**Kick-off: two-inch cinewhoop**

Pilots who film indoors and close to people want a small quadcopter with guarded propellers that carries their own video gear. We will sell it ready to fly, but without video gear and pack, at 20,000 a year.

**Class:** two-inch propellers on a 90 mm wheelbase. It must take standard 51 mm push-on propellers with a 1.5 mm bore.

**The owner adds**
- a video unit of 32.5 x 30.5 x 14.5 mm and 27 g, with M2 holes on a 20 mm square or M1.6 on 25.5 mm
- a camera 19 or 20 mm wide, 8 g, with two M2 side holes 5.5 mm apart, one above the other
- two antennas in 4 mm sleeves
- a two-cell pack, 7.4 V and 500 mAh, 17 mm wide, 12.5 to 13.3 mm high, 34 g, with an XT30 connector

**Targets**
- No more than 140 x 140 mm in plan, leads included, to pass the gaps our pilots fly.
- No more than 55 g without the owner's gear.
- Fully loaded: 38 W in a hover, at least 4 minutes on a pack, and full thrust of at least 2.5 times the weight.
- Camera adjustable from level to 20 degrees nose up.
- Flown into a wall or landed on its back at 30 g, which is 35 N, nothing breaks.
- Dry air, 0 to 35 °C.
- USB-C set-up without dismantling.
- Crash damage to the propeller protection is repaired with hand tools in ten minutes.
- Factory cost 45 euros.

**Means:** we have moulding presses, CNC lathes and mills, routers for carbon sheet, printers, a winding room and a board assembly line. Outside suppliers do stamping, die casting, laser cutting, rubber, heat treatment, plating and catalogue parts.

The designer's answer:

**What 121 grams ask of four rotors**

At an empty mass of 52 g, the loaded craft weighs 52 + 27 + 8 + 34 = 121 g, or 1.19 N. Each rotor hovers at 0.30 N. I expect 0.9 N a rotor at 42,000 rpm, still to be tested, which makes 3.6 N, or 3.0 times the weight.

Momentum theory gives the power. A 51 mm disc has 2,040 mm², so 0.9 N needs 12 W ideally and about 24 W at 50% efficiency. At 4,400 rad/s that is 5.5 mN m. In a hover, at 24,000 rpm, it is 4.6 W and 1.8 mN m. Four rotors at two-thirds motor efficiency draw 27.7 W. With 11 W for video and electronics, that makes 38.7 W.

**Rings inside 140 mm**

The wheelbase puts the rotors 63.6 mm apart, so neighbouring rings can be at most that wide. Mine are 62.4 mm over the lip, with a 53.8 mm throat, which leaves the blade tips 1.4 mm. The blades turn within the ring's 6 mm depth.

A separate bumper round the rings would protect them better. At the 140 mm limit, a hoop of 1.4 x 6 mm is about 495 mm long and weighs 5 g in plastic. That is more than the 3 g left of the mass allowance, before it has any spokes. So the rings themselves take the knocks, joined by bridges at the outside and webs at the inside. Overall they measure 126 mm.

**Motors under the arms, pack under the middle**

Motors on top of the arms would blow onto them. Hung below, they leave the arms in the slower air above the disc, and thrust pushes each propeller onto its shaft.

The pack could lie on top of the video unit. Taking the empty craft's mass centre at 28 mm above the floor, that would put the loaded centre about 21 mm above the propellers. With the pack underneath it is about 7 mm. Two loops under the guard carry the pack and serve as feet. The pack slides in them: moving it back 8 mm balances the camera (8 g x 34 mm / 34 g). The loops stand 7.6 mm apart, so a 6.5 mm thick USB-C plug passes between them once pack and strap are out.

Foam pads in the loops grip the pack, but a knock at 30 g pulls it lengthways with 10 N, which their friction alone may not hold. So a 6 mm hook-and-loop strap between the loops ties the pack up to the guard's two beams. Drawn to 6 N, it presses the pack against the pads with 12 N. At a friction of 0.5, the pads and the strap's rubber face then hold 2 x 12 x 0.5 = 12 N.

**Four mouldings instead of carbon plates**

Carbon plates need no moulds, but they need routing for every craft, plus spacers and separate holders for camera, antennas and pack. If four moulds cost 60,000 euros, that is 3 euros a craft in the first year. The cost aim settles it: injection-moulded polycarbonate, which stays tough at 0 °C. The guard's has 30% glass. Without it, a knock of 12 N would bend the lips into the blade tips, and the craft must take 35 N. At about 8 GPa instead of 2.3, the guard is 3.5 times as stiff.

Guard and frame could be one moulding, but then one broken ring would scrap the whole airframe. They are two, joined at four bosses by 1.6 mm thread-forming screws that reach 4.4 mm into the guard. A lid for the video unit and a cap over the camera complete the set. Arms and bosses have 1 degree of draft, the tall walls 0.6.

**Keeping the motors square**

A flat arm of 4.1 x 2.4 mm runs 30 mm from the motor to the frame's deck. Alone, under the 1.1 N that a full pack can give, it would rise 0.9 mm and tilt the motor by 2.6 degrees (E = 2.3 GPa). The propeller is 11 mm below, so it would shift 0.5 mm, a third of the tip gap. A sloping strut from the pad up to the post and a blade from the side boss therefore turn each arm into a truss.

The side walls are 2.2 mm thick at the parting. Their posts carry the lid, and their front ends form the camera's cheeks.

**An 11 mm motor on two cells**

At 10,000 rpm per volt the motor gives 0.95 mN m an ampere. Full thrust takes 5.8 A against a 7 A peak (6.7 mN m), and a hover 1.9 A against a rated 3 A. At 42,000 rpm the back EMF is 4.2 V, which leaves 3.2 V of the pack for resistance.

Nine teeth face twelve magnets across 0.18 mm. The stack has six sheets of 0.35 mm electrical steel. At 4.2 kHz, 0.2 mm sheets would have about a third of the eddy loss, but would need ten or eleven a stack. I keep the thicker ones for cost, but as the hover power is missed, whether they can stay has to be worked out.

The shaft runs in two 1.5 x 4 mm ball bearings, 5.5 mm between centres. Its flange passes thrust straight to the lower one, and the clip only keeps the rotor from dropping out. The propeller's push-on force, about 40 N by estimate, gives 40 x 0.75 = 30 mN m of grip, over four times the peak torque. The windings stay open to the air, which dry use allows.

**One board, short leads**

Separate flight and motor-control boards would add a board, a harness and a second set of mounts. One 36 mm board carries all of it, on four silicone grommets under the frame. Turned 45 degrees, its holes fall on the craft's middle lines.

Three leads from each motor run under the arm, taped about 2 mm clear of the rotor, to solder pads on the board's underside. They carry about 2 A in a hover and 7 A at peak, and plugs small enough for this board are rated at 1 A. The battery leads are tied to the rear webs and pass over the rear bridge. Pulling the XT30 isolates the craft.

**Camera and cap on one axis**

One M2 screw a side clamps cap, cheek and camera. At 0.04 N m it pulls 100 N. With a friction of 0.25 at 1.6 mm, four faces hold 160 N mm. An 8 g camera at 30 g, 10 mm off its axis, asks for 24. The second screw runs in a curved slot, from 6 degrees down to 27 up.

**Order of assembly and repair**

Motors are built aside and screwed under the frame, then comes the board, to which the motor leads are soldered from below, then ties and tape. The guard follows with its pads and strap, then lid, cap and propellers. A hole in each motor pad lets the shaft's end be backed while the propeller is pushed on, which spares the bearings 40 N. The motor screws have nylon patches, because thread-locking adhesive would crack polycarbonate.

**Check against the brief**

The model doesn't yet have the saving in mass that the hover power asks for below, the parts for a 19 mm camera, the warning label or a fuse for the battery lead, and this holds up its release.

- Class and propellers: met, with a 90 mm wheelbase, 1.5 mm shafts and 53.8 mm throats for 51 mm propellers.
- Plan: met, 126 mm wide and about 132 mm long with the battery lead.
- Mass: met by calculation, 52 g. The glass in the guard takes 2.2 g of it (9.5 cm³ x 0.23 g) and the strap 0.4 g; soldering the motor leads saves 0.6 g of plugs and sockets.
- Owner's gear: met, except for a 19 mm camera. The video unit has 0.15 mm a side, the pack of up to 17 x 13.3 mm has a bay of 17.3 x 13.5 mm, and the 4 mm antenna sleeves have 4.2 mm bores. A 19 mm camera needs a 0.5 mm washer a side, which leaves 1.8 mm of the fitted screws in its threads, short of the 2 mm they need. So two washers and two M2 x 7 screws, which reach 2.8 mm, must come in the box; they aren't in the model yet.
- Hover power, 38 W: missed by estimate, at 38.7 W, and to be tested. Each gram costs 1.5 x 27.7 / 121 = 0.34 W, so about 2 g must be saved; where has to be worked out.
- Flight time: 80% of 3.7 Wh at 38.7 W is 275 s; to be tested.
- Thrust: 3.0 times the weight expected; to be tested.
- Camera tilt: met, 27 degrees up.
- Wall knock, 35 N: to be tested. In plain polycarbonate the lips would reach the blades at 12 N, so the guard must be 35 / 12 = 2.9 times as stiff. With 30% glass it is 8 / 2.3 = 3.5 times, which makes 42 N by estimate, but it is less tough and must be knock-tested at 0 °C.
- Landing on its back, 35 N: to be tested. An unbacked lid sees about 51 MPa between the front posts, close to polycarbonate's 60. On flat ground the camera cap and the antenna holders, which stand higher than the lid, touch first, and I have not sized them for this load, which must be done before release.
- 0 to 35 °C: to be tested, mainly for the board's heat.
- USB-C: met, with pack and strap out.
- Repair in ten minutes: to be tested. One guard screw lies under the camera, which must come out first.
- Cost: not costed. Parts, moulding and winding time at 20,000 a year have to be added up against the 45 euros. Moulded parts, one board, standard propellers and thicker motor sheets serve it.

Weak spots:
- From about 42 N by estimate, a knock bends a lip into the blade tips. Thicker rings would cost mass.
- The rings are open above and below, so fingers can reach the blades. A label on the left cheek, still to be drawn, and the manual must warn people to keep their hands away, and to pull the XT30 before they touch the craft. Whether the rings also need a mesh, and what it would weigh, is open.
- The motor leads are soldered, so changing a motor takes a soldering iron.
- The motors' supply has no fuse, as is normal on craft this small, so a short can set the board or the pack alight. Each board is first powered from a current-limited supply, and the manual must tell the owner to unplug after a crash. Neither stops a short in flight, so a fuse for the battery lead that carries the 30 A peaks has yet to be found.
- Pads and strap hold the pack lengthways by friction, 12 N by estimate against 10 N (34 g at 30 g). This must be knock-tested, and a strap left slack holds less.

design.py (build123d, millimetres) builds the pieces and their assembly, and ends with product, the parts list, where each made piece names the folder of its shop programs. Its other words: bodies: what moves as one, the first standing still; joins: how the copies of a body hold; joints: a tree, each at 0 in the pose drawn; holds_by: the pair that keeps a setting, or hand, or load; flexible: thin and springy; stops: copies that meet at the end of a range; cables: drawn only; order: each copy with the way it comes from, and how far; show: about six seconds of the product at work; in_place: wound, tied or threaded where it sits; yearly: how many are made in a year; spec: the ratings, loads, sizes and flows of such a product; drives: what moves each axis; tools: tool points with their payload; balances: it walks, flies, swims or balances; tolerances: datums, sizes and fits that matter, by piece. Part 1 of 2:

FILE: design.py
"""Two-inch cinewhoop, 90 mm wheelbase, without video gear and pack. +x is forward, +y left."""
import math
from functools import cache

from build123d import *


# ---------------------------------------------------------------- layout
WHEELBASE = 90
ROTOR = WHEELBASE / 2 / math.sqrt(2)  # a rotor's distance from both middle planes
DRAFT, WALL_DRAFT = 1, 0.6
SIDES = (1, -1)
BOSS_AT, BOSS_SPLIT = 29.3, 26.6  # the four bosses where frame and guard meet
M14_PILOT, M14_CLEAR, M16_PILOT, M16_CLEAR, M2_CLEAR = 1.1, 1.5, 1.3, 1.8, 2.2

# ---------------------------------------------------------------- guard
RING_BOTTOM, RING_TOP, RING_WALL = 18, 24, 1.2
THROAT_R, FLARE_R, LIP_R, RING_EDGE = 26.9, 3.9, 31.2, 0.3
GUARD_PARTING = 23.5
BRIDGE_AT, BRIDGE_T, BRIDGE_R, BRIDGE_BLEND, BRIDGE_CROTCH = 55.1, 1.4, 2.5, 10, 0.7
BRIDGE_EDGE = [(20.5, RING_BOTTOM), (11, 18.1), (8, 20.3)]  # half of the stepped lower edge
GUARD_BOSS_D, GUARD_BOSS_BOTTOM = 5, 22
BRACES, BRACE_T = (BOSS_AT - 1.9, BOSS_AT + 1.9), 1.5  # two webs under each boss tie it to both ducts over their whole depth
CROTCH_AT, CROTCH_R, CROTCH_T = 37.2, 1.2, 1.5  # the lips of two ducts run together beside each boss
PACK_W, PACK_H, LOOP_WALL = 17.3, 13.5, 1.5  # the bay of a slim 2S 500 mAh pack
FOAM_L, FOAM_W, FOAM_R, FOAM_T, FOAM_SINK = 4.5, 12, 1, 3, 1.5  # a pad in each loop's roof stands 1.5 proud and grips packs from 12.5 high
LOOP_ROOF = LOOP_WALL + PACK_H + FOAM_SINK
LOOP_TOP, LOOP_HALF = LOOP_ROOF + LOOP_WALL, PACK_W / 2 + LOOP_WALL + 0.2
LOOPS = [(-7, -2), (5.8, 10.6)]  # rear and front face of each loop
BEAM_EDGE = [(15.6, RING_BOTTOM), (15.6, GUARD_PARTING), (8.6, GUARD_PARTING), (5, 18.5)]  # the beams that carry the loops
PACK_STRAP_W, PACK_STRAP_T = 6, 1.2  # it runs between the loops, and its upper run leaves the USB-C socket 8.3 mm under the board

# ---------------------------------------------------------------- main frame
FRAME_PARTING = 31.8
PAD_BOTTOM, PAD_TOP = 31.6, 34
MOTOR_PCD, ARM_ANGLE = 6.6, 33  # three M1.4 on 6.6: the mount of 1102 and 1003 motors
PAD_TIP, PAD_SIDE, PAD_RELIEF_D, PAD_SINK_D, PAD_SINK = 5.1, 3.9, 3.2, 2.7, 1.1
CLIP_ROOM_D, CLIP_ROOM = 3.9, 0.6  # under each pad, so that the shaft's clip turns free
ARM_W, ARM_ROOT = 4.1, (6, 11)
DECK_HALF, DECK_EDGE, LEDGE_W, LEDGE_H = 7, 17, 1, 0.9
BOSS_D, BOSS_TOP, BOSS_FLOOR, BOSS_BLEND, RIB_BLEND = 5.4, 32.1, 1.6, 1, 0.4
BOSS_BORE = 3.1  # narrower below its mouth, so that the wall fills
BLADE_T, BLADE_END = 1.25, (28, 33.4)
RIB_END = (9.2, 19.6)
STRUT_T, STRUT_ROOT, STRUT_FOOT, STRUT_LOW, STRUT_HIGH = 1.45, (21.2, 11.5), (29.9, 27.6), 40.3, 46.1
STRUT_HEAD, STRUT_R = 1.2, 0.4
WALL_Y, WALL_T = 11.05, 2.2  # 20 mm between the cheeks: the bay of 19 and 20 mm cameras
RAIL_BOTTOM, RAIL_TOP, POST_X, POST_TOP, TAIL_X = 31.4, 35.4, 16.6, 50.5, -24.8
POST_STEP, POST_BEVEL = 17.6, 0.6  # the video plate lies on the posts' tops as far as the step
YOKE_FRONT, YOKE_REAR = [(-POST_STEP, 9.6), (-18, 6.6), (-21.1, 3.9)], [(-21.4, 6.5), (-23.1, 4.8)]  # half of the bar that joins the rear posts
GUSSET = 1.2
CHEEK_CHIN, CHEEK_NOSE, CHEEK_BROW, CHEEK_CROWN = (27.6, 29.9), (43, 42), (37.8, 53.5), (27, 53.8)
CHEEK_BEVEL = 0.5
PIVOT_X, PIVOT_Z = 33.8, 47.8
SLOT_R, SLOT_W, SLOT_FROM, SLOT_SWEEP = 5.5, 2.1, -96, 33  # for the camera's second M2 screw
CROSS_X, CROSS_Z = 19.3, 49.5  # the video plate's screws
WEB_T, WEB_FRONT, WEB_REAR = 1.4, 25.4, -23.2
BOARD_PITCH = 25.5  # whoop board pattern, set on its corner
SEAT_AT = BOARD_PITCH / math.sqrt(2)
SEAT_D, SIDE_SEAT_D, SEAT_BOTTOM, SEAT_FLOOR, SEAT_SINK_D = 4.2, 5.6, 31, 33.5, 3.9
TIE_W, TIE_END = 2.2, 13.8
# antenna holder: s runs back along it in plan, w outward, and heights count from its rising axis
HOLDER_AT, HOLDER_Z, HOLDER_YAW, HOLDER_PITCH = (-27, 7.8), 47.3, 23.5, 25
HOLDER_SECTION = [(-3.6, 0), (-2.9, 2.8), (0, 4.3), (3.2, 2.8), (4.2, 0), (3, -2.8), (0, -3.9), (-2.9, -2.6)]
HOLDER_BORE, HOLDER_ROOT, HOLDER_END, HOLDER_TIP = 4.2, -1.4, 11.7, 16.3
WINDOW_FROM, WINDOW_TO, WINDOW_R, INNER_RIM, OUTER_RIM = 2, 9, 0.9, 1.3, 2.6
CRADLE_FROM, CRADLE_TO, CLAW_TO, CRADLE_SLIT = 2.4, 8.6, 6.2, 1.2  # the cradle is shorter than the window, for the mould's slanted shut-offs
CRADLE_LIFT = 0.4  # it stands that far into the bore, and its claw pinches a 4 mm sleeve by 0.2 against the straps
KEEL_EDGE = [(-0.8, FRAME_PARTING), (3.1, 42.3), (3.4, 43.8), (7.7, 46.8), (9.6, 51.8)]
KEEL_IN, KEEL_OUT, KEEL_LEAN = 3, 4.8, 1.5

# ---------------------------------------------------------------- video plate
PLATE_TOP, PLATE_T, PLATE_PARTING = 52, 1.5, 51.3
PLATE_L, PLATE_W, PLATE_R, PLATE_EDGE = 35, 33, 2.7, 0.45
POCKET_L, POCKET_W, POCKET_R = 32.8, 30.8, 1.5  # takes the standard 32.5 x 30.5 x 14.5 video unit with 0.15 all round
SKIRT_BOTTOM, SKIRT_NOTCH, NOTCH_HALF = 47, 48.7, 9.3
TAB_OUT, TAB_END, TAB_BOTTOM = 13.2, 21.3, 47.4
VIDEO_INNER, VIDEO_OUTER = 20, 25.5  # the two standard patterns, M2 and M1.6
VIDEO_SINK_D, VIDEO_SINK = 3.8, 0.5
WINDOW_L, WINDOW_W, CROSSBAR = 16.6, 23.4, 3.4
REAR_WINDOW_W, WINDOW_CORNER = 18.8, 1.5
PLATE_NOSE, PANEL_X, PANEL_L, PANEL_W, PANEL_DEPTH = 19.7, 15, 6.2, 17, 0.5
PLAQUE_X, PLAQUE_L, PLAQUE_W = 14.5, 3.2, 13.4
GROOVE_Y, GROOVE_W, GROOVE_DEPTH = 14.2, 0.6, 0.3

# ---------------------------------------------------------------- camera cap, about its pivot
LEG_IN, LEG_OUT, EYE_OUT, EYE_R, KNEE = 12, 13.7, 13.3, 2.6, 6.4
EYE_PINCH = 0.25  # each eye is moulded that far inside its cheek's face, so that the arch springs on and stays set over an empty bay
EYE_GRIP, EYE_RIB = 1.9, 0.5  # three crush ribs in the clearance hole keep the screw captive by its crests, and are too slight to act as a thread
COLLAR_D, COLLAR_OUT = 4.2, 13.6
CAP_REAR_X, CAP_FRONT_X = -3, 10
CAP_REAR = [(LEG_OUT, KNEE), (7.4, 12.7), (5.7, 13.2), (4.5, 15.7)], [(LEG_IN, 6.7), (6.8, 11.5), (4.8, 12.1), (3.7, 14.4)]
CAP_FRONT = [(LEG_OUT, KNEE), (7.9, 13), (5, 13.5), (3.5, 14.4)], [(LEG_IN, 6.7), (7.2, 11.8), (4.5, 12.3), (3.1, 13.1)]
CAP_PLAN = [(1.7, 3.1), (-0.1, 3.8), (-0.6, 6.9), (1.6, 9.2), (0.1, 12.8), (0.1, 15), (4.4, 15), (4.4, 13), (5, 11.9), (8, 10), (9.2, 6.6)]
CAP_LEG = [(-1.2, 2.2), (0.1, 3.4), (0.1, KNEE - 0.5), (4.4, KNEE - 0.5), (3.8, 3.6), (2.5, -0.6)]
CAP_STEP = [(-3, 1.9), (6, 4.9)]
CAP_PANEL, PANEL_SINK = [(-2, 7.9), (-2, 13.2), (3.7, 13.2), (4.4, 11.5), (7.3, 9.7), (7.7, 8.3)], 0.25  # the sunk field on each shoulder, from above
HOOD_BLEND = 2.5
CAP_RANGE = [-40, 80]  # nose up is negative; with the bay empty it folds down in front of the cheeks

# ---------------------------------------------------------------- 1102 motor; heights count from its mounting face along the shaft
BASE_D, BASE_T, TUBE_D, TUBE_END = 9.6, 1.8, 5.1, 6.7
SCALLOP_R, SCALLOP_AT, MOTOR_THREAD = 3.6, 6.7, (1.4, 0.3)
BEARING_D, BEARING_W, INNER_RING_D, TUBE_BORE = 4, 1.2, 2.2, 3.3  # 681X
BALL_D, BALL_PCD, RACE_PLAY = 0.6, 2.6, 0.03
BEARING_SEAT_D = BEARING_D - 0.01  # a light press
LEAD_IN, LEAD_STEP = 0.3, 0.1  # length and rise of the cone that starts each press
STATOR_D, STATOR_SEAT_D, STATOR_AT, TEETH = 11, 4.8, 4.4, 9
SHEET_T, SHEETS = 0.35, 6
YOKE_D, TOOTH_W, SHOE_AT, SLOT_MOUTH, SLOT_R_CORNER = 6.2, 1.2, 4.85, 1, 0.18
NOTCH_D = 0.6  # in each sheet's bore: the key of the stacking mandrel lines the teeth up by it
COAT_T, COAT_BORE = 0.1, 5.6  # epoxy between steel and wire; bore and pole faces stay bare
COIL_FROM, COIL_TO = (3.25, 2.3, 3.3), (4.7, 3.3, 4)  # radius, width and height of a coil's two ends
FLUX_D, FLUX_BORE, FLUX_FROM, FLUX_TO, FLUX_PRESS = 13.8, 12.6, 4.1, 7.5, 0.02
POLES, MAGNET_T, MAGNET_W, MAGNET_H = 12, 0.6, 2.6, 2.6
COMB_AT, COMB_GAP = 6.3, MAGNET_W + 0.03  # teeth on the bell's spigot space the magnets
SPIGOT_AT, SPIGOT_BORE, BELL_FLOOR, BELL_TOP, BELL_HUB_D = 6.9, 11.6, 7.8, 8.7, 4
VENT_AT, VENT_W, VENT_ARC = 3.9, 2.6, 56
SHAFT_D, SHAFT_FROM, SHAFT_TO = 1.5, -1.3, 12.9  # takes propellers with the standard 1.5 mm bore
TIP_OVER = 0.004  # the propeller's end is ground to k5, never under size, so that the hub still grips at full speed
JOURNAL_D = SHAFT_D - 0.01  # slides in the bearings, whose bore is 1.492 to 1.5
BELL_BORE, SHAFT_PRESS = 2, 0.02  # the bell is pressed on a seat of its own
SEAT_TO = BELL_TOP - 0.1
FLANGE_D, FLANGE_TO = 2.7, 7  # stops the bell and bears on the inner ring, so that the shaft alone sets the end float
CLIP_GROOVE_D, CLIP_GROOVE_W, CLIP_T, CLIP_D = 1.2, 0.4, 0.3, 3.2  # DIN 6799 size 1.2
GLUE = 0.04  # play on a bonded diameter

# ---------------------------------------------------------------- 51 mm propeller; heights count down from the hub's top
PROP_BLADES, HUB_D, HUB_L, BLADE_MID = 4, 4.4, 3.8, -2.3
GRIP_D, GRIP_L = 1.485, 2.6  # the bore guides on the shaft and grips only with this land: about 40 N to push on
BLADE = [(1.4, 2.8, 28, 1.2), (4, 4, 27, 1.1), (7, 6, 24, 0.95), (11, 8.6, 18, 0.85), (15, 9.4, 14, 0.8), (19, 8.5, 11.5, 0.8), (22.4, 6.3, 10, 0.75),
         (24.4, 3.9, 9, 0.72), (25.45, 1.6, 9, 0.7)]  # radius, chord, pitch angle, thickness
BLADE_TAIL, CAMBER = 0.2, 0.05
AEROFOIL = [(1, 0), (0.975, 0.37), (0.9, 0.63), (0.7, 0.9), (0.4, 1), (0, 0.9), (-0.5, 0.55), (-1, 0)]  # along the chord from the nose, and share of the full thickness

# ---------------------------------------------------------------- control board, in its own axes; it lies on its corner
BOARD_W, BOARD_T, BOARD_R, BOARD_HOLE, BOARD_TURN = 36, 1.2, 5, 3, 45
GROMMET_D, GROMMET_OVER, GROMMET_UNDER = 4.4, 1.8, 1.3  # as the lock nuts squeeze them, by a sixth
BOARD_Z = SEAT_BOTTOM - GROMMET_OVER - BOARD_T
PHASE_PITCH, PHASE_IN = 2, 0.5  # three solder pads for a motor under the middle of each edge; the leads' insulation ends that far inside it
SH_PITCH, SH_W, SH_L, SH_H, SH_MOUTH = 1, 8, 4.25, 2.9, (7, 2, 3)  # JST SH six-way video socket, side entry
VIDEO_SOCKET_X, SH_PLUG_L = 9.9, 5  # its mouth looks aft, with the plug's length free; the lead has 5 mm to turn under the video unit
USB_X = (LOOPS[0][1] + LOOPS[1][0]) / 2  # upright USB-C socket underneath: the standard's largest plug, 12.35 x 6.5, passes between the loops
BATTERY_PADS, BATTERY_HOLE = [(-15.8, 7.6), (-7.6, 15.8)], 2  # plus, minus
CAN_D, CAN_L, CAN_AXIS, CAN_LEGS_X, CAN_PITCH, CAN_LEG_D = 5, 7, 3.7, -7.2, 2, 0.5  # the supply's capacitor
XT30_W, XT30_H, XT30_L, XT30_PITCH = 10.2, 5.2, 12.4, 5  # XT30 plug for the pack's lead
XT30_AT, XT30_TILT = (-61, -1.5, 7.5), 14
LEAD_D, LEAD_Y, LEAD_Z = 1.7, 5.2, 25.8  # the 20 AWG leads, where they pass under the rear webs
STRAP_W, STRAP_T, TIE_HEAD, TIE_ROOM, TIE_TURN = 1.6, 0.6, (3, 3, 2), 2.9, 30  # the cable ties that grip them there
PHASE_D, TAPE_FROM, TAPE_TO, TAPE_T = 0.8, 8.5, 13.5, 0.15  # the 28 AWG motor leads, and the tape that binds them under each arm


def slope(degrees):
    return math.tan(math.radians(degrees))


def polar(radius, degrees):
    return radius * math.cos(math.radians(degrees)), radius * math.sin(math.radians(degrees))


def both_ways(half):
    """A whole outline from the half that lies at positive first coordinates."""
    return [*half, *((-a, b) for a, b in reversed(half))]


def both_sides(half):
    """A whole outline from the half that lies at positive second coordinates."""
    return [*half, *((a, -b) for a, b in reversed(half))]


def upright(start, end):
    """The upright plane through two points of the plan; its x runs from the first to the second."""
    way = Vector(end[0] - start[0], end[1] - start[1]).normalized()
    return Plane((*start, 0), x_dir=way, z_dir=(way.Y, -way.X, 0))


def outline(points, radius=0):
    """A polygon with rounded corners."""
    with BuildSketch() as sketch:
        Polygon(*points, align=None)
        if radius:
            fillet(sketch.vertices(), radius)
    return sketch.sketch


def web(plane, profile, thick, parting, draft=DRAFT):
    """An upright wall with that profile, thickest at the mould's parting and drafted both ways from it."""
    box = profile.bounding_box()
    heights = sorted({min(box.min.Y - 1, parting), parting, max(box.max.Y + 1, parting)})
    with BuildPart() as wall:
        extrude(plane * profile, amount=thick, both=True)
        with BuildSketch(Plane(plane.origin, x_dir=-plane.z_dir, z_dir=plane.x_dir)):
            Polygon(*both_ways([(thick / 2 - abs(z - parting) * slope(draft), z) for z in heights]), align=None)
        extrude(amount=2 * WHEELBASE, both=True, mode=Mode.INTERSECT)
    return wall.part


def turned(profile):
    """A solid of revolution about z from (radius, z) points."""
    with BuildPart() as solid:
        with BuildSketch(Plane.XZ):
            Polygon(*profile, align=None)
        revolve(axis=Axis.Z)
    return solid.part


def boss(diameter, bottom, parting, top):
    """A round boss, drafted both ways from the parting."""
    return turned([(0, bottom), *((diameter / 2 - abs(z - parting) * slope(DRAFT), z) for z in (bottom, parting, top)), (0, top)])


def bell_mouth(inset):
    """All that lies within a duct's inner face, or within a face that far into its wall; the lip's upper edge is rounded."""
    throat, knee = THROAT_R + inset, RING_TOP - FLARE_R
    foot = throat - (knee - RING_BOTTOM) * slope(2 * DRAFT)
    with BuildPart() as mouth:
        with BuildSketch(Plane.XZ) as profile:
            with BuildLine():
                RadiusArc((throat, knee), (THROAT_R + FLARE_R, RING_TOP - inset), FLARE_R - inset)
                if inset:
                    Polyline((THROAT_R + FLARE_R, RING_TOP - inset), (LIP_R, RING_TOP - inset), (LIP_R, RING_TOP), (0, RING_TOP), (0, RING_BOTTOM), (foot, RING_BOTTOM), (throat, knee))
                else:
                    Polyline((THROAT_R + FLARE_R, RING_TOP), (THROAT_R + FLARE_R, RING_TOP + 1), (0, RING_TOP + 1), (0, RING_BOTTOM), (foot, RING_BOTTOM), (throat, knee))
            make_face()
            if inset == RING_WALL:
                fillet(profile.vertices().group_by(Axis.Y)[-1].sort_by(Axis.X)[-1], RING_EDGE)
        revolve(axis=Axis.Z)
    return mouth.part


def pack_way(start, end):
    """The room for the pack and its pad, widening from start to end along x for the slide that forms it."""
    with BuildPart() as way:
        for x in (start, end):
            more = 2 * abs(x - start) * slope(DRAFT)
            with BuildSketch(Plane.YZ.offset(x)):
                with Locations((0, LOOP_WALL + PACK_H / 2)):
                    RectangleRounded(PACK_W + more, PACK_H + more, 0.8)
                with Locations((0, LOOP_ROOF + more / 2)):
                    Rectangle(FOAM_W + 0.4 + more, 2 * FOAM_SINK, align=(Align.CENTER, Align.MAX))
        loft(ruled=True)
    return way.part


def bridge_blends():
    """The radii between a bridge and the two lips that it joins."""
    with BuildPart() as blends:
        with BuildSketch(Plane.XY.offset(RING_TOP)) as plan:
            with Locations((ROTOR, ROTOR), (-ROTOR, ROTOR)):
                Circle(LIP_R - RING_EDGE - 0.1)
            with Locations((0, BRIDGE_AT)):
                Rectangle(2 * BRIDGE_EDGE[0][0], BRIDGE_T - 0.1)
                Rectangle(2 * BRIDGE_EDGE[0][0], BRIDGE_BLEND, mode=Mode.INTERSECT)
            fillet(plan.vertices().filter_by_position(Axis.Y, BRIDGE_AT, BRIDGE_AT + BRIDGE_T), BRIDGE_BLEND)
            fillet(plan.vertices().filter_by_position(Axis.Y, BRIDGE_AT - BRIDGE_T, BRIDGE_AT), BRIDGE_CROTCH)
        extrude(amount=-RING_WALL + 0.05)
    return blends.part


@cache
def make_guard():
    with BuildPart() as guard:
        # four ducts, solid for now
        with GridLocations(2 * ROTOR, 2 * ROTOR, 2, 2):
            add(bell_mouth(RING_WALL))
        # stepped bridges from duct to duct, blended into the lips
        with PolarLocations(0, 4):
            add(web(upright((0, BRIDGE_AT), (1, BRIDGE_AT)), outline(both_ways([(BRIDGE_EDGE[0][0], RING_TOP), *BRIDGE_EDGE]), BRIDGE_R), BRIDGE_T, GUARD_PARTING))
            add(bridge_blends())
        # braces under the bosses
        brace = outline(both_ways([(ROTOR - THROAT_R, RING_BOTTOM + 0.2), (ROTOR - THROAT_R, GUARD_PARTING)]))
        with PolarLocations(0, 4):
            for x in BRACES:
                add(web(upright((x, 0), (x, 1)), brace, BRACE_T, GUARD_PARTING, WALL_DRAFT))
        with BuildSketch(Plane.XY.offset(RING_TOP)):
            with PolarLocations(CROTCH_AT, 4):
                Rectangle(CROTCH_AT - BOSS_AT, 3 * CROTCH_R, align=(Align.MAX, Align.CENTER))
                Circle(CROTCH_R, mode=Mode.SUBTRACT)
        extrude(amount=-CROTCH_T)
        # two beams under the middle, and the loops that hang from them
        beam = outline([*both_ways(BEAM_EDGE), (LOOPS[0][0] - 2, PACK_H + LOOP_WALL), (LOOPS[1][1] + 1, PACK_H + LOOP_WALL)])
        for side in (1, -1):
            y = side * (LOOP_HALF - LOOP_WALL / 2 + 0.15)
            add(web(upright((0, y), (1, y)), beam, LOOP_WALL + 0.2, GUARD_PARTING, WALL_DRAFT))
        for rear, front in LOOPS:
            with BuildPart() as loop:
                with BuildSketch(Plane.XY.offset(LOOP_TOP)):
                    with Locations(((rear + front) / 2, 0)):
                        Rectangle(front - rear + 0.2, 2 * LOOP_HALF + 0.2)
                extrude(amount=-LOOP_TOP, taper=WALL_DRAFT)
                fillet(loop.edges().filter_by(Axis.X).group_by(Axis.Z)[0], LOOP_WALL + 0.3)
        add(pack_way(LOOPS[0][1] + 0.2, LOOPS[0][0] - 0.2), mode=Mode.SUBTRACT)
        add(pack_way(LOOPS[1][0] - 0.2, LOOPS[1][1] + 0.2), mode=Mode.SUBTRACT)
        # open the ducts
        with GridLocations(2 * ROTOR, 2 * ROTOR, 2, 2):
            add(bell_mouth(0), mode=Mode.SUBTRACT)
        with PolarLocations(BOSS_AT, 4):
            add(boss(GUARD_BOSS_D, GUARD_BOSS_BOTTOM, GUARD_PARTING, BOSS_SPLIT))
            add(guard_pilot(), mode=Mode.SUBTRACT)
    return guard.part


@cache
def make_pad():
    with BuildPart() as pad:
        with BuildSketch():
            RectangleRounded(FOAM_L, FOAM_W, FOAM_R)
        extrude(amount=FOAM_T)
    return pad.part


@cache
def make_pack_strap():
    """The strap, closed round the pack's room and the two beams above it."""
    beam = LOOP_HALF + 0.25
    with BuildSketch() as held:
        Polygon(*both_ways([(PACK_W / 2, LOOP_WALL), (beam, PACK_H + LOOP_WALL), (beam, BEAM_EDGE[-1][1])]), align=None)
    with BuildPart() as strap:
        with BuildSketch(Plane.YZ.offset(USB_X - PACK_STRAP_W / 2)):
            offset(held.sketch, PACK_STRAP_T)
            add(held.sketch, mode=Mode.SUBTRACT)
        extrude(amount=PACK_STRAP_W, dir=(1, 0, 0))
    return strap.part


def guard_pilot():
    r = M16_PILOT / 2
    return turned([(0, GUARD_BOSS_BOTTOM), (r - 0.03, GUARD_BOSS_BOTTOM), (r + 0.03, BOSS_SPLIT - 0.3), (r + 0.3, BOSS_SPLIT), (0, BOSS_SPLIT)])


def truss():
    """The front left quarter of the truss: pad, arm, side blade, rib and sloping strut."""
    pad_frame = Plane((ROTOR, ROTOR, PAD_BOTTOM), x_dir=polar(1, ARM_ANGLE) + (0,), z_dir=(0, 0, 1))
    arm_length = (ROTOR - ARM_ROOT[0] / 2) / math.cos(math.radians(ARM_ANGLE))
    with BuildPart() as quarter:
        with BuildSketch(pad_frame):
            RegularPolygon(PAD_SIDE, 3, major_radius=False)
            RegularPolygon(PAD_TIP, 3, major_radius=False, rotation=60, mode=Mode.INTERSECT)
            fillet(vertices(), 0.8)
            Rectangle(arm_length, ARM_W, align=(Align.MAX, Align.CENTER))
        extrude(amount=PAD_TOP - PAD_BOTTOM, taper=DRAFT)
        chamfer(faces().sort_by(Axis.Z)[-1].edges(), 0.2)
        for end, lead in ((BLADE_END, 2.4), (RIB_END, 2.4)):
            length = math.dist((0, BOSS_AT), end)
            profile = [(0, BOSS_SPLIT + 0.1), (lead, BOSS_SPLIT + 0.1), (length - 1, PAD_BOTTOM), (length, PAD_BOTTOM), (length, PAD_TOP - 0.1), (length - 1, PAD_TOP - 0.1), (lead, BOSS_TOP - 0.1), (0, BOSS_TOP - 0.1)]
            add(web(upright((0, BOSS_AT), end), outline(profile), BLADE_T, FRAME_PARTING))
        length = math.dist(STRUT_ROOT, STRUT_FOOT)
        profile = [(0, STRUT_LOW), (length - 0.5, PAD_BOTTOM), (length + 0.5, PAD_BOTTOM), (length + 0.5, PAD_TOP - 0.3), (STRUT_HEAD, STRUT_HIGH), (0, STRUT_HIGH)]
        with BuildPart() as strut:
            add(web(upright(STRUT_ROOT, STRUT_FOOT), outline(profile), STRUT_T, FRAME_PARTING, WALL_DRAFT))
            fillet(strut.edges().filter_by(lambda e: e.center().Z > (STRUT_LOW + PAD_TOP) / 2 and e.length > STRUT_T - 0.27 and abs(e.tangent_at(0).Z) < 0.9), STRUT_R)
        # tie from the rail to the front board seat
        add(web(upright((SEAT_AT, 0), (TIE_END, WALL_Y)), outline([(0, SEAT_BOTTOM + 0.2), (math.hypot(SEAT_AT - TIE_END, WALL_Y), SEAT_BOTTOM + 0.2), (math.hypot(SEAT_AT - TIE_END, WALL_Y), SEAT_FLOOR - 0.1), (0, SEAT_FLOOR - 0.1)]), TIE_W, FRAME_PARTING))
        # the motor's relief and its three sunk screws
        with Locations(Plane(pad_frame.origin + (0, 0, PAD_TOP - PAD_BOTTOM), x_dir=pad_frame.x_dir, z_dir=(0, 0, 1))):
            Hole(PAD_RELIEF_D / 2, 3)
            with PolarLocations(MOTOR_PCD / 2, 3):
                CounterBoreHole(M14_CLEAR / 2, PAD_SINK_D / 2, PAD_SINK, 3)
        with BuildSketch(pad_frame):
            Circle(CLIP_ROOM_D / 2)
        extrude(amount=CLIP_ROOM, mode=Mode.SUBTRACT)
    return quarter.part


def side_wall():
    """The left wall: a rail between two posts, the front one grown into the camera's cheek."""
    with BuildSketch() as profile:
        with BuildLine():
            Polyline((POST_STEP, PLATE_TOP), (POST_STEP, POST_TOP), (POST_X, POST_TOP), (POST_X - 0.2, RAIL_TOP), (0.2 - POST_X, RAIL_TOP), (-POST_X, POST_TOP), (-POST_STEP, POST_TOP),
                     (-POST_STEP, PLATE_TOP), (YOKE_REAR[0][0], PLATE_TOP), (TAIL_X + 0.2, 49.2), (TAIL_X, FRAME_PARTING),
                     (TAIL_X + 0.1, BOSS_SPLIT), (-20.3, BOSS_SPLIT), (-POST_X, RAIL_BOTTOM), (POST_X + 0.4, RAIL_BOTTOM), (21, BOSS_SPLIT), (CHEEK_CHIN[0] - 0.6, BOSS_SPLIT), CHEEK_CHIN, CHEEK_NOSE, CHEEK_BROW)
            ThreePointArc(CHEEK_BROW, CHEEK_CROWN, (POST_STEP, PLATE_TOP))
        make_face()
        fillet([v for v in profile.vertices() if abs(v.Y - RAIL_TOP) < 0.01 or v.X > PIVOT_X or v.Y < RAIL_BOTTOM + 0.01 and abs(v.X) < 22], 1)
    with BuildPart() as wall:
        add(web(upright((0, WALL_Y), (1, WALL_Y)), profile.sketch, WALL_T, FRAME_PARTING, WALL_DRAFT))
        cheek = wall.faces().filter_by(lambda f: f.normal_at().Y > 0.9).sort_by(Axis.Z)[-1]
        chamfer([e for e in cheek.edges() if e.center().X > POST_X + 2 and e.center().Z > FRAME_PARTING + 1], CHEEK_BEVEL)
        cheek = wall.faces().filter_by(lambda f: f.normal_at().Y > 0.9).sort_by(Axis.Z)[-1]
        chamfer([e for e in cheek.edges() if abs(e.center().X) < POST_X and e.center().Z > RAIL_TOP - 0.1], POST_BEVEL)
    return wall.part


def yoke_plan():
    return both_sides([(YOKE_FRONT[0][0], WALL_Y), *YOKE_FRONT]), both_sides([(YOKE_REAR[0][0], WALL_Y), *YOKE_REAR])


def yoke():
    """The bar between the rear posts, with a gusset at each end that runs down the post and leans in for the core."""
    front, rear = yoke_plan()
    foot = wall_face(FRAME_PARTING, -1)
    head = foot - (POST_TOP - FRAME_PARTING) * slope(WALL_DRAFT)
    with BuildPart() as bar:
        with BuildSketch(Plane.XY.offset(POST_TOP)):
            Polygon(*front, *reversed(rear), align=None)
        extrude(amount=PLATE_TOP - POST_TOP, dir=(0, 0, 1))
        chamfer([e for e in faces().sort_by(Axis.Z)[-1].edges() if abs(e.center().Y) < foot], 0.25)
        for side in SIDES:
            with BuildPart():
                with BuildSketch(Plane.YZ):
                    Polygon(*((side * y, z) for y, z in ((WALL_Y, FRAME_PARTING), (foot, FRAME_PARTING), (head, POST_TOP - GUSSET), (head - GUSSET, POST_TOP), (WALL_Y, POST_TOP))), align=None)
                extrude(amount=-TAIL_X, both=True)
                with BuildSketch(Plane.XZ):
                    Polygon((YOKE_FRONT[0][0], POST_TOP), (YOKE_REAR[0][0], POST_TOP), (YOKE_REAR[0][0] - 1, FRAME_PARTING), (YOKE_FRONT[0][0] + 1, FRAME_PARTING), align=None)
                extrude(amount=WALL_Y, both=True, mode=Mode.INTERSECT)
    return bar.part


def holder_frame():
    """The left antenna holder's own axes: x back along it in plan, y inward, z up, origin on the floor."""
    return Plane((*HOLDER_AT, 0), x_dir=polar(1, 180 - HOLDER_YAW) + (0,), z_dir=(0, 0, 1))


def holder_axis(s):
    return HOLDER_Z + s * slope(HOLDER_PITCH)


def holder_block(start, end, inner, outer, low, high):
    """A block that rises with the holder's axis, between two stations, two widths and two heights."""
    with BuildPart() as block:
        with BuildSketch(Plane.XZ.offset(inner)):
            Polygon((start, holder_axis(start) + low), (end, holder_axis(end) + low), (end, holder_axis(end) + high), (start, holder_axis(start) + high), align=None)
        extrude(amount=outer - inner)
    return block.part


def holder():
    """A channel for a sleeve dipole: a strap over each end, a slit cradle under the middle, a keel down to the wall."""
    way, rail = Vector(1, 0, slope(HOLDER_PITCH)), HOLDER_BORE / 2 + 0.05
    across = Plane((0, 0, HOLDER_Z), x_dir=(0, 1, 0), z_dir=way)
    with BuildPart() as bore:
        with BuildSketch(across):
            Circle(HOLDER_BORE / 2)
        extrude(amount=30, both=True)
        add(holder_block(-5, HOLDER_TIP + 5, -6, 6, 0, 6), mode=Mode.INTERSECT)
    with BuildPart() as cradle:
        for along, lift in ((0, CRADLE_LIFT), (CLAW_TO - 1.5, CRADLE_LIFT), (CLAW_TO, 0), (WINDOW_TO + 3, 0)):
            with BuildSketch(across.offset(along)):
                with Locations((0, lift)):
                    Circle(HOLDER_BORE / 2)
        loft(ruled=True)
        add(holder_block(-5, HOLDER_TIP, -6, 6, -6, 0), mode=Mode.INTERSECT)
    with BuildPart() as channel:
        with BuildSketch(Plane.YZ.offset(HOLDER_ROOT)):
            Polygon(*((-w, holder_axis(HOLDER_ROOT) + h) for w, h in HOLDER_SECTION), align=None)
        extrude(amount=(HOLDER_TIP - HOLDER_ROOT) * way.length, dir=way.normalized())
        add([bore.part, cradle.part], mode=Mode.SUBTRACT)
        for room in ((WINDOW_FROM, WINDOW_TO, -rail, rail, 0, 6), (WINDOW_FROM, WINDOW_TO, 0, 6, OUTER_RIM, 6), (HOLDER_ROOT, 0, -6, rail, -6, 6), (HOLDER_END, HOLDER_TIP, -6, rail, -6, 6),
                     (HOLDER_ROOT, CRADLE_FROM, -6, 6, -6, 0), (CRADLE_TO, HOLDER_TIP, -6, 6, -6, 0), (CLAW_TO, CRADLE_TO, -6, 0, -6, 0), (CRADLE_FROM, CRADLE_TO, -CRADLE_SLIT / 2, CRADLE_SLIT / 2, -6, 0)):
            add(holder_block(*room), mode=Mode.SUBTRACT)
        # the window is deeper on the inner side, where a slim rail carries the claw
        window = outline([(s, holder_axis(s) + h) for s, h in ((WINDOW_FROM, INNER_RIM), (WINDOW_TO, INNER_RIM), (WINDOW_TO, 8), (WINDOW_FROM, 8))], WINDOW_R)
        extrude(Plane.XZ * window, amount=-6, mode=Mode.SUBTRACT)
        with BuildSketch(Plane.XZ):
            Polygon((HOLDER_TIP, holder_axis(HOLDER_TIP) + 0.9), (HOLDER_TIP, 60), (HOLDER_TIP - 3.5, 60), (HOLDER_TIP - 3.5, holder_axis(HOLDER_TIP - 3.5) + 3.4), (HOLDER_TIP - 0.6, holder_axis(HOLDER_TIP) + 2.1), align=None)
        extrude(amount=6, both=True, mode=Mode.SUBTRACT)
        with BuildPart():
            top, lean = KEEL_EDGE[-1], 22 * slope(KEEL_LEAN)
            with BuildSketch(Plane.XZ):
                Polygon(*KEEL_EDGE, (top[0], top[1] + 0.3), (HOLDER_ROOT, holder_axis(HOLDER_ROOT) + 0.3), (HOLDER_ROOT, FRAME_PARTING), align=None)
            extrude(amount=6)
            with BuildSketch(Plane.YZ):
                Polygon((-KEEL_OUT, FRAME_PARTING), (-KEEL_IN, FRAME_PARTING), (lean - KEEL_IN, FRAME_PARTING + 22), (lean - KEEL_OUT, FRAME_PARTING + 22), align=None)
            extrude(amount=20, both=True, mode=Mode.INTERSECT)
        # a buttress carries the outer rail's root down the wall's tail
        with BuildPart():
            for z, rear, front, inner in ((FRAME_PARTING, -0.8, HOLDER_ROOT - 0.3, rail - 0.2), (HOLDER_Z + 0.2, 0, HOLDER_ROOT, rail)):
                with BuildSketch(Plane.XY.offset(z)):
                    Polygon((front, -inner), (front, -KEEL_IN - 0.5), (rear, -KEEL_IN - 0.5), (rear, -inner), align=None)
            loft(ruled=True)
    return holder_frame() * channel.part


def side_holes():
    """What a side core forms in the left wall: two pilots, the pivot's clearance hole and the curved slot."""
    with BuildSketch() as holes:
        with Locations((CROSS_X, CROSS_Z), (-CROSS_X, CROSS_Z)):
            Circle(M14_PILOT / 2)
        with Locations((PIVOT_X, PIVOT_Z)):
            Circle(M2_CLEAR / 2)
        SlotArc(CenterArc((PIVOT_X, PIVOT_Z), SLOT_R, SLOT_FROM, SLOT_SWEEP, mode=Mode.PRIVATE), SLOT_W)
    return holes.sketch


def boss_bore():
    floor, r = BOSS_SPLIT + BOSS_FLOOR, BOSS_BORE / 2
    return turned([(0, BOSS_SPLIT), (M16_CLEAR / 2, BOSS_SPLIT), (M16_CLEAR / 2, floor), (r, floor), (r + 0.06, BOSS_TOP - 0.5), (r + 0.45, BOSS_TOP), (r + 0.45, PAD_TOP), (0, PAD_TOP)])


def boss_seams(frame):
    """The upright edges where blades, ribs and webs run into the four bosses."""
    near = lambda e: min(math.dist(polar(BOSS_AT, 90 * k), (e.center().X, e.center().Y)) for k in range(4)) < BOSS_D / 2 + 0.1
    return [e for e in frame.edges() if e.geom_type != GeomType.LINE and near(e) and abs(e.tangent_at(0.5).Z) > 0.95]


@cache
def make_frame():
    with BuildPart() as frame:
        add(truss())
        mirror(about=Plane.YZ)
        # the deck where two arms meet the rail, with its ledge
        with BuildSketch(Plane.XY.offset(PAD_BOTTOM)):
            Polygon(*both_ways([(DECK_HALF, WALL_Y), (DECK_HALF, DECK_EDGE - 2), (DECK_HALF - 4, DECK_EDGE)]), align=None)
        extrude(amount=PAD_TOP - PAD_BOTTOM)
        with BuildSketch(Plane.XZ.offset(-WALL_Y)):
            Polygon(*both_ways([(DECK_HALF, PAD_TOP - 1), (DECK_HALF, PAD_TOP), (DECK_HALF - 0.8, PAD_TOP + LEDGE_H)]), align=None)
        extrude(amount=-(WALL_T / 2 + LEDGE_W))
        add(side_wall())
        add(holder())
        # webs from the wall to the front and rear bosses
        for start, end in (((BOSS_AT, 0), (WEB_FRONT, WALL_Y)), ((-BOSS_AT, 0), (WEB_REAR, WALL_Y - 0.4))):
            length = math.dist(start, end)
            add(web(upright(start, end), outline([(0, BOSS_SPLIT + 0.1), (length, BOSS_SPLIT + 0.1), (length, BOSS_TOP - 0.1), (0, BOSS_TOP - 0.1)]), WEB_T, FRAME_PARTING))
        mirror(about=Plane.XZ)
        add(yoke())
        extrude(Plane.XZ * side_holes(), amount=WALL_Y + WALL_T, both=True, mode=Mode.SUBTRACT)
        # guard bosses and board seats
        with PolarLocations(BOSS_AT, 4):
            add(boss(BOSS_D, BOSS_SPLIT, FRAME_PARTING, BOSS_TOP))
            add(boss_bore(), mode=Mode.SUBTRACT)
        fillet([e for e in boss_seams(frame) if not WALL_Y < abs(e.center().Y) < BOSS_AT], BOSS_BLEND)
        fillet([e for e in boss_seams(frame) if WALL_Y < abs(e.center().Y) < BOSS_AT], RIB_BLEND)
        with Locations((SEAT_AT, 0), (-SEAT_AT, 0)):
            add(boss(SEAT_D, SEAT_BOTTOM, FRAME_PARTING, SEAT_FLOOR))
        with Locations((0, SEAT_AT), (0, -SEAT_AT)):
            add(boss(SIDE_SEAT_D, SEAT_BOTTOM, FRAME_PARTING, PAD_TOP + 0.1))
        with Locations((0, 0, PAD_TOP + 0.1)):
            with PolarLocations(SEAT_AT, 4):
                CounterBoreHole(M2_CLEAR / 2, SEAT_SINK_D / 2, PAD_TOP + 0.1 - SEAT_FLOOR, 4)
    return frame.part


def wall_face(z, side=1):
    """How far the wall's outer (1) or inner (-1) face stands from the middle at that height."""
    return WALL_Y + side * (WALL_T / 2 - (z - FRAME_PARTING) * slope(WALL_DRAFT))


def wall_slot(start, end, top):
    """The room that the left wall takes in the video plate."""
    with BuildPart() as slot:
        with BuildSketch(Plane.YZ.offset(start)):
            Polygon((wall_face(45), 45), (wall_face(top), top), (wall_face(top, -1) - 0.15, top), (wall_face(45, -1) - 0.15, 45), align=None)
        extrude(amount=end - start)
    return slot.part


@cache
def make_plate():
    with BuildSketch() as plan:
        RectangleRounded(PLATE_L, PLATE_W, PLATE_R)
        Polygon(*both_sides([(PLATE_NOSE, WALL_Y), (TAB_END, WALL_Y), (TAB_END, TAB_OUT), (-TAB_END, TAB_OUT), (-TAB_END, WALL_Y), (-PLATE_L / 2, WALL_Y)]), align=None)
    with BuildPart() as plate:
        extrude(Plane.XY.offset(PLATE_PARTING) * plan.sketch, amount=PLATE_TOP - PLATE_PARTING)
        fillet(faces().sort_by(Axis.Z)[-1].edges(), PLATE_EDGE)
        extrude(Plane.XY.offset(PLATE_PARTING) * plan.sketch, amount=SKIRT_BOTTOM - PLATE_PARTING, taper=WALL_DRAFT)
        # hollow it to a lid with a skirt and four tabs
        with BuildSketch(Plane.XY.offset(PLATE_TOP - PLATE_T)):
            RectangleRounded(POCKET_L, POCKET_W, POCKET_R)
            Rectangle(2 * TAB_END + 6, 2 * wall_face(PLATE_TOP) - 0.4)
        extrude(amount=-5, taper=-WALL_DRAFT, mode=Mode.SUBTRACT)
        with BuildSketch(Plane.XZ):
            add(outline(both_ways([(TAB_END + 0.05, PLATE_TOP + 3), (TAB_END - 0.05, TAB_BOTTOM), (PLATE_L / 2 + 1, TAB_BOTTOM), (PLATE_L / 2 - 1, SKIRT_BOTTOM + 0.05),
                                   (NOTCH_HALF + 1.7, SKIRT_BOTTOM + 0.05), (NOTCH_HALF, SKIRT_NOTCH)]), 0.8))
        extrude(amount=PLATE_W, both=True, mode=Mode.INTERSECT)
        for start, end, top in ((-TAB_END - 1, -PLATE_L / 2, PLATE_TOP + 1), (-TAB_END - 1, TAB_END + 1, POST_TOP), (PLATE_L / 2, TAB_END + 1, PLATE_TOP + 1)):
            slot = wall_slot(start, end, top)
            add([slot, mirror(slot, Plane.XZ, mode=Mode.PRIVATE)], mode=Mode.SUBTRACT)
        # windows, name panel with its plaque, grooves and the two hole patterns
        with BuildSketch(Plane.XY.offset(PLATE_TOP)) as windows:
            Rectangle(WINDOW_L, WINDOW_W)
            with Locations((-WINDOW_L / 2 - CROSSBAR, 0)):
                Rectangle(WINDOW_L, REAR_WINDOW_W, align=(Align.MAX, Align.CENTER))
            chamfer(windows.vertices(), WINDOW_CORNER)
            fillet(windows.vertices(), WINDOW_CORNER)
        extrude(amount=-PLATE_T, mode=Mode.SUBTRACT)
        with BuildSketch(Plane.XY.offset(PLATE_TOP)):
            with Locations((PANEL_X, 0)):
                RectangleRounded(PANEL_L, PANEL_W, 1)
        extrude(amount=-PANEL_DEPTH, taper=45, mode=Mode.SUBTRACT)
        with BuildSketch(Plane.XY.offset(PLATE_TOP - PANEL_DEPTH)):
            with Locations((PLAQUE_X, 0)):
                RectangleRounded(PLAQUE_L, PLAQUE_W, 0.9)
        extrude(amount=PANEL_DEPTH, taper=5)
        with Locations((0, 0, PLATE_TOP)):
            with GridLocations(0, 2 * GROOVE_Y, 1, 2):
                Box(VIDEO_OUTER, GROOVE_W, 2 * GROOVE_DEPTH, mode=Mode.SUBTRACT)
            with GridLocations(VIDEO_OUTER, VIDEO_OUTER, 2, 2):
                CounterBoreHole(M16_CLEAR / 2, VIDEO_SINK_D / 2, VIDEO_SINK, PLATE_T)
            with GridLocations(VIDEO_INNER, VIDEO_INNER, 2, 2):
                Hole(M2_CLEAR / 2, PLATE_T)
        with BuildSketch(Plane.XZ):
            with Locations((CROSS_X, CROSS_Z), (-CROSS_X, CROSS_Z)):
                Circle(M14_CLEAR / 2)
        extrude(amount=PLATE_W, both=True, mode=Mode.SUBTRACT)
    return plate.part


def arch(sink=0):
    """The cap's hood and legs as one long arch, or that arch set lower."""
    with BuildPart() as hood:
        for x, (outer, inner) in ((CAP_REAR_X, CAP_REAR), (CAP_FRONT_X, CAP_FRONT)):
            with BuildSketch(Plane((x, 0, -sink), x_dir=(0, 1, 0), z_dir=(1, 0, 0))) as section:
                Polygon(*both_ways([(LEG_OUT, -EYE_R - 1), *outer]), *reversed(both_ways([(LEG_IN, -EYE_R - 1), *inner])), align=None)
                fillet([v for v in section.vertices() if math.dist((abs(v.X), v.Y), outer[2]) < 0.01], HOOD_BLEND)
        loft(ruled=True)
    return hood.part


def eye_hole():
    with BuildSketch() as hole:
        Circle(M2_CLEAR / 2)
        with PolarLocations((EYE_GRIP + EYE_RIB) / 2, 3, 90):
            Circle(EYE_RIB / 2, mode=Mode.SUBTRACT)
    return hole.sketch


@cache
def make_cap():
    with BuildPart() as cap:
        add(arch())
        # the hood's outline from above, the legs' from the side
        with BuildPart(mode=Mode.INTERSECT):
            with BuildSketch(Plane.XY.offset(KNEE - 0.5)):
                Polygon(*both_sides(CAP_PLAN), align=None)
            extrude(amount=12)
            with BuildSketch(Plane.XZ):
                Polygon(*CAP_LEG, align=None)
                Circle(EYE_R)
            extrude(amount=CAP_PLAN[5][1], both=True)
        for side in SIDES:
            # a sunk field leaves a rim along the shoulder's top and front
            with BuildPart(mode=Mode.SUBTRACT):
                with BuildSketch(Plane.XY.offset(KNEE)):
                    Polygon(*((x, side * y) for x, y in CAP_PANEL), align=None)
                extrude(amount=10, dir=(0, 0, 1))
                add(arch(PANEL_SINK), mode=Mode.SUBTRACT)
                with BuildSketch(Plane.YZ):
                    Polygon((side * LEG_IN, KNEE), (side * LEG_IN, KNEE + 1), (side * CAP_REAR[0][1][0], CAP_REAR[0][1][1] - 0.6), (side * CAP_REAR[0][1][0], KNEE), align=None)
                extrude(amount=CAP_FRONT_X, both=True, mode=Mode.SUBTRACT)
            # the eye is thinned outside and has a collar for the screw's head; inside, a cone leads its friction face onto the cheek
            with BuildSketch(Plane.XZ.offset(side * EYE_OUT)):
                Polygon(*CAP_STEP, (CAP_STEP[1][0], -4), (CAP_STEP[0][0], -4), align=None)
            extrude(amount=side, mode=Mode.SUBTRACT)
            with Locations(Rot(-90 * side, 0, 0)):
                add(turned([(0, LEG_IN - EYE_PINCH), (EYE_R - 0.6, LEG_IN - EYE_PINCH), (EYE_R - 0.1, LEG_IN), (COLLAR_D / 2, LEG_IN), (COLLAR_D / 2, COLLAR_OUT), (0, COLLAR_OUT)]))
        extrude(Plane.XZ * eye_hole(), amount=LEG_OUT, both=True, mode=Mode.SUBTRACT)
    return cap.part

@cache
def make_motor_base():
    seat, bore = BEARING_SEAT_D / 2, TUBE_BORE / 2
    with BuildPart() as base:
        add(turned([(seat, LEAD_IN), (seat + LEAD_STEP, 0), (BASE_D / 2, 0), (BASE_D / 2, BASE_T - 0.3), (BASE_D / 2 - 0.3, BASE_T), (TUBE_D / 2, BASE_T), (TUBE_D / 2, STATOR_AT), (STATOR_SEAT_D / 2, STATOR_AT),
                    (STATOR_SEAT_D / 2, TUBE_END - LEAD_IN), (STATOR_SEAT_D / 2 - LEAD_STEP, TUBE_END), (seat + LEAD_STEP, TUBE_END), (seat, TUBE_END - LEAD_IN),
                    (seat, TUBE_END - BEARING_W), (bore, TUBE_END - BEARING_W), (bore, BEARING_W), (seat, BEARING_W)]))
        with BuildSketch():
            with PolarLocations(SCALLOP_AT, 3, 60):
                Circle(SCALLOP_R)
            with PolarLocations(MOTOR_PCD / 2, 3):
                Circle(MOTOR_THREAD[0] / 2)
        extrude(amount=BASE_T, mode=Mode.SUBTRACT)
    return base.part


def stator_slot(coat=0):
    """The outline of one winding slot, bare or coated, which lies along x, from its mouth round to its mouth."""
    half = math.radians(180 / TEETH)
    beside = lambda along, across: (along * math.cos(half) + across * math.sin(half), along * math.sin(half) - across * math.cos(half))
    shoe, mouth, flank = SHOE_AT - coat, SLOT_MOUTH / 2 - coat, TOOTH_W / 2 + coat
    neck = (shoe - mouth * math.sin(half)) / math.cos(half)
    return both_sides([(STATOR_D / 2 + 0.4, mouth), (neck, mouth), beside(shoe, flank), beside(YOKE_D / 2 + coat, flank)])


@cache
def make_lamination():
    with BuildPart() as sheet:
        with BuildSketch():
            Circle(STATOR_D / 2)
            Circle((STATOR_SEAT_D + GLUE) / 2, mode=Mode.SUBTRACT)
            with Locations(((STATOR_SEAT_D + GLUE) / 2, 0)):
                Circle(NOTCH_D / 2, mode=Mode.SUBTRACT)
            with PolarLocations(0, TEETH, 180 / TEETH):
                add(outline(stator_slot(), SLOT_R_CORNER), mode=Mode.SUBTRACT)
        extrude(amount=SHEET_T)
    return sheet.part


@cache
def make_coat():
    """The skin of epoxy that is fused onto the bonded pack before it is wound."""
    with BuildPart() as coat:
        for skin, bore, mode in ((COAT_T, COAT_BORE, Mode.ADD), (0, STATOR_SEAT_D, Mode.SUBTRACT)):
            with BuildSketch():
                Circle(STATOR_D / 2 - skin / 2)
                Circle(bore / 2, mode=Mode.SUBTRACT)
                with PolarLocations(0, TEETH, 180 / TEETH):
                    add(outline(stator_slot(skin), SLOT_R_CORNER), mode=Mode.SUBTRACT)
            extrude(amount=SHEETS * SHEET_T / 2 + skin, both=True, mode=mode)
    return coat.part


@cache
def make_winding():
    """Nine coils on the coated teeth, and the ring of wire that joins them."""
    stack = SHEETS * SHEET_T + 2 * COAT_T
    with BuildPart() as coil:
        for radius, width, height in (COIL_FROM, COIL_TO):
            with BuildSketch(Plane.YZ.offset(radius)):
                RectangleRounded(width, height, 0.35 * width)
        loft(ruled=True)
        Box(STATOR_D, TOOTH_W + 2 * COAT_T, stack, mode=Mode.SUBTRACT)
    with BuildPart() as winding:
        with PolarLocations(0, TEETH):
            add(coil.part)
        add(turned([(3.5, -stack / 2 - 1), (4.1, -stack / 2 - 1), (4.1, -stack / 2 - 0.4), (3.5, -stack / 2 - 0.4)]))
    return winding.part


@cache
def make_bell():
    spigot, bore = (FLUX_BORE + FLUX_PRESS) / 2, BELL_BORE / 2
    with BuildPart() as bell:
        add(turned([(bore, FLANGE_TO + 1.5 * LEAD_STEP), (bore + 1.5 * LEAD_STEP, FLANGE_TO), (BELL_HUB_D / 2, FLANGE_TO), (BELL_HUB_D / 2, BELL_FLOOR), (SPIGOT_BORE / 2, BELL_FLOOR),
                    (SPIGOT_BORE / 2, COMB_AT), (spigot - LEAD_STEP, COMB_AT), (spigot, COMB_AT + LEAD_IN), (spigot, FLUX_TO), (FLUX_D / 2, FLUX_TO), (FLUX_D / 2, BELL_TOP - 0.3),
                    (FLUX_D / 2 - 0.3, BELL_TOP), (bore, BELL_TOP)]))
        # a gap in the comb for each magnet
        with BuildSketch(Plane.XY.offset(COMB_AT)):
            with PolarLocations(spigot - 0.3, POLES):
                Rectangle(1.4, COMB_GAP)
        extrude(amount=SPIGOT_AT - COMB_AT, mode=Mode.SUBTRACT)
        with BuildSketch(Plane.XY.offset(BELL_FLOOR)):
            for k in range(3):
                SlotArc(CenterArc((0, 0), VENT_AT, 120 * k - VENT_ARC / 2, VENT_ARC, mode=Mode.PRIVATE), VENT_W)
        extrude(amount=BELL_TOP - BELL_FLOOR, mode=Mode.SUBTRACT)
    return bell.part


@cache
def make_flux_ring():
    bore = FLUX_BORE / 2
    return turned([(bore, FLUX_FROM), (FLUX_D / 2, FLUX_FROM), (FLUX_D / 2, FLUX_TO), (bore + LEAD_STEP, FLUX_TO), (bore, FLUX_TO - LEAD_STEP)])


@cache
def make_magnet():
    with BuildPart() as magnet:
        with BuildSketch(Plane.XY.offset(SPIGOT_AT)):
            Circle((FLUX_BORE - GLUE) / 2)
            Circle((FLUX_BORE - GLUE) / 2 - MAGNET_T, mode=Mode.SUBTRACT)
            Rectangle(FLUX_BORE, MAGNET_W, align=(Align.MIN, Align.CENTER), mode=Mode.INTERSECT)
        extrude(amount=-MAGNET_H)
    return magnet.part


@cache
def make_putty():
    """The dab that brings a rotor to G6.3 on the balancing machine; its size and place differ from rotor to rotor"""
    with BuildPart() as dab:
        with BuildSketch(Plane.XZ):
            with Locations((SPIGOT_BORE / 2, BELL_FLOOR)):
                Rectangle(0.5, 0.6, align=Align.MAX)
        revolve(axis=Axis.Z, revolution_arc=15)
    return dab.part


@cache
def make_shaft():
    journal, groove, seat, tip = JOURNAL_D / 2, CLIP_GROOVE_D / 2, (BELL_BORE + SHAFT_PRESS) / 2, SHAFT_D / 2
    return turned([(0, SHAFT_FROM), (journal - 0.2, SHAFT_FROM), (journal, SHAFT_FROM + 0.2), (journal, -CLIP_GROOVE_W), (groove, -CLIP_GROOVE_W), (groove, 0), (journal, 0),
                   (journal, TUBE_END), (FLANGE_D / 2, TUBE_END), (FLANGE_D / 2, FLANGE_TO), (seat, FLANGE_TO), (seat, SEAT_TO - LEAD_IN), (seat - LEAD_STEP, SEAT_TO), (tip, SEAT_TO),
                   (tip, SHAFT_TO - LEAD_IN), (tip - LEAD_IN, SHAFT_TO), (0, SHAFT_TO)])


@cache
def make_clip():
    with BuildPart() as clip:
        with BuildSketch():
            Circle(CLIP_D / 2)
            Circle(CLIP_GROOVE_D / 2, mode=Mode.SUBTRACT)
            Polygon((0, -0.5), (0.4, -0.5), (2, -1.1), (2, 1.1), (0.4, 0.5), (0, 0.5), align=None, mode=Mode.SUBTRACT)
        extrude(amount=CLIP_T)
    return clip.part


@cache
def make_outer_ring():
    cage, race = INNER_RING_D / 2 + 0.1, TUBE_BORE / 2
    with BuildPart() as ring:
        add(turned([(cage, 0.1), (race, 0.1), (race, 0), (BEARING_D / 2, 0), (BEARING_D / 2, BEARING_W), (race, BEARING_W), (race, BEARING_W - 0.1), (cage, BEARING_W - 0.1)]))
        with Locations((0, 0, BEARING_W / 2)):
            Torus(BALL_PCD / 2, BALL_D / 2)
    return ring.part


@cache
def make_inner_ring():
    with BuildPart() as ring:
        add(turned([(SHAFT_D / 2, 0), (INNER_RING_D / 2, 0), (INNER_RING_D / 2, BEARING_W), (SHAFT_D / 2, BEARING_W)]))
        with Locations((0, 0, BEARING_W / 2)):
            Torus(BALL_PCD / 2, BALL_D / 2 + RACE_PLAY, mode=Mode.SUBTRACT)
    return ring.part


def camber_line(station, hand, share, lift=0):
    """A point of a blade's section in y and z: share runs from -1 at the trailing to 1 at the leading edge."""
    _, chord, angle, _ = station
    along, up = share * chord / 2, CAMBER * chord * (0.5 - share ** 2) + lift
    turn = math.radians(angle)
    return hand * along * math.cos(turn), BLADE_MID + along * math.sin(turn) + up / math.cos(turn)


def propeller(hand):
    """Four twisted blades with a round nose and a thin tail, on a push-on hub; hand 1 lifts when it turns anticlockwise, seen from above."""
    with BuildPart() as blade:
        for station in BLADE:
            thick = [(share, full * station[3] if share > 0.39 else BLADE_TAIL + full * (station[3] - BLADE_TAIL)) for share, full in AEROFOIL]
            skin = [camber_line(station, hand, share, t / 2) for share, t in thick[:0:-1]] + [camber_line(station, hand, share, -t / 2) for share, t in thick]
            with BuildSketch(Plane.YZ.offset(station[0])):
                with BuildLine():
                    Spline(*skin)
                    Line(skin[-1], skin[0])
                make_face()
        loft()
    with BuildPart() as prop:
        add(boss(HUB_D, -HUB_L, BLADE_MID, 0))
        with PolarLocations(0, PROP_BLADES):
            add(blade.part)
        add(turned([(0, 0), (SHAFT_D / 2 + 0.2, 0), (SHAFT_D / 2, -0.3), (SHAFT_D / 2, GRIP_L - HUB_L), (GRIP_D / 2, GRIP_L - HUB_L),
                    (GRIP_D / 2, -HUB_L), (0, -HUB_L)]), mode=Mode.SUBTRACT)
    return prop.part


@cache
def make_propeller_ccw():
    return propeller(1)


@cache
def make_propeller_cw():
    return propeller(-1)


def on_board(x, y):
    """Where a point of the craft's plan lies in the board's own axes."""
    point = Vector(x, y).rotate(Axis.Z, -BOARD_TURN)
    return point.X, point.Y


@cache
def make_board():
    with BuildPart() as board:
        with BuildSketch():
            RectangleRounded(BOARD_W, BOARD_W, BOARD_R)
            with GridLocations(BOARD_PITCH, BOARD_PITCH, 2, 2):
                Circle(BOARD_HOLE / 2, mode=Mode.SUBTRACT)
            with Locations(*BATTERY_PADS):
                Circle(BATTERY_HOLE / 2, mode=Mode.SUBTRACT)
            with Locations(*(on_board(CAN_LEGS_X, side * CAN_PITCH / 2) for side in (1, -1))):
                Circle(CAN_LEG_D / 2 + 0.1, mode=Mode.SUBTRACT)
        extrude(amount=BOARD_T)
    return board.part


@cache
def make_grommet():
    r, waist, top = GROMMET_D / 2, BOARD_HOLE / 2, BOARD_T + GROMMET_OVER
    return turned([(1, -GROMMET_UNDER), (r - 0.4, -GROMMET_UNDER), (r, 0.4 - GROMMET_UNDER), (r, 0), (waist, 0), (waist, BOARD_T), (r, BOARD_T), (r, top - 0.4), (r - 0.4, top), (1, top)])


@cache
def make_video_socket():
    """It lies on z = 0 with its mouth at y = 0, looking along +y; two grooves key the video unit's plug."""
    wide, high, deep = SH_MOUTH
    with BuildPart() as socket:
        Box(SH_W, SH_L, SH_H, align=(Align.CENTER, Align.MAX, Align.MIN))
        with BuildSketch(Plane.XZ):
            with Locations((0, SH_H / 2)):
                Rectangle(wide, high)
                with GridLocations(SH_PITCH, 0, 6, 1):
                    Rectangle(0.2, 0.6, mode=Mode.SUBTRACT)
            with Locations((0, (SH_H - high) / 2)):
                with GridLocations(wide - 0.6, 0, 2, 1):
                    Rectangle(0.6, 0.4)
        extrude(amount=deep, mode=Mode.SUBTRACT)
        with Locations((0, -SH_L, 0)):
            with GridLocations(SH_PITCH, 0, 6, 1):
                Box(0.2, 0.7, 0.2, align=(Align.CENTER, Align.MAX, Align.MIN))
    return socket.part
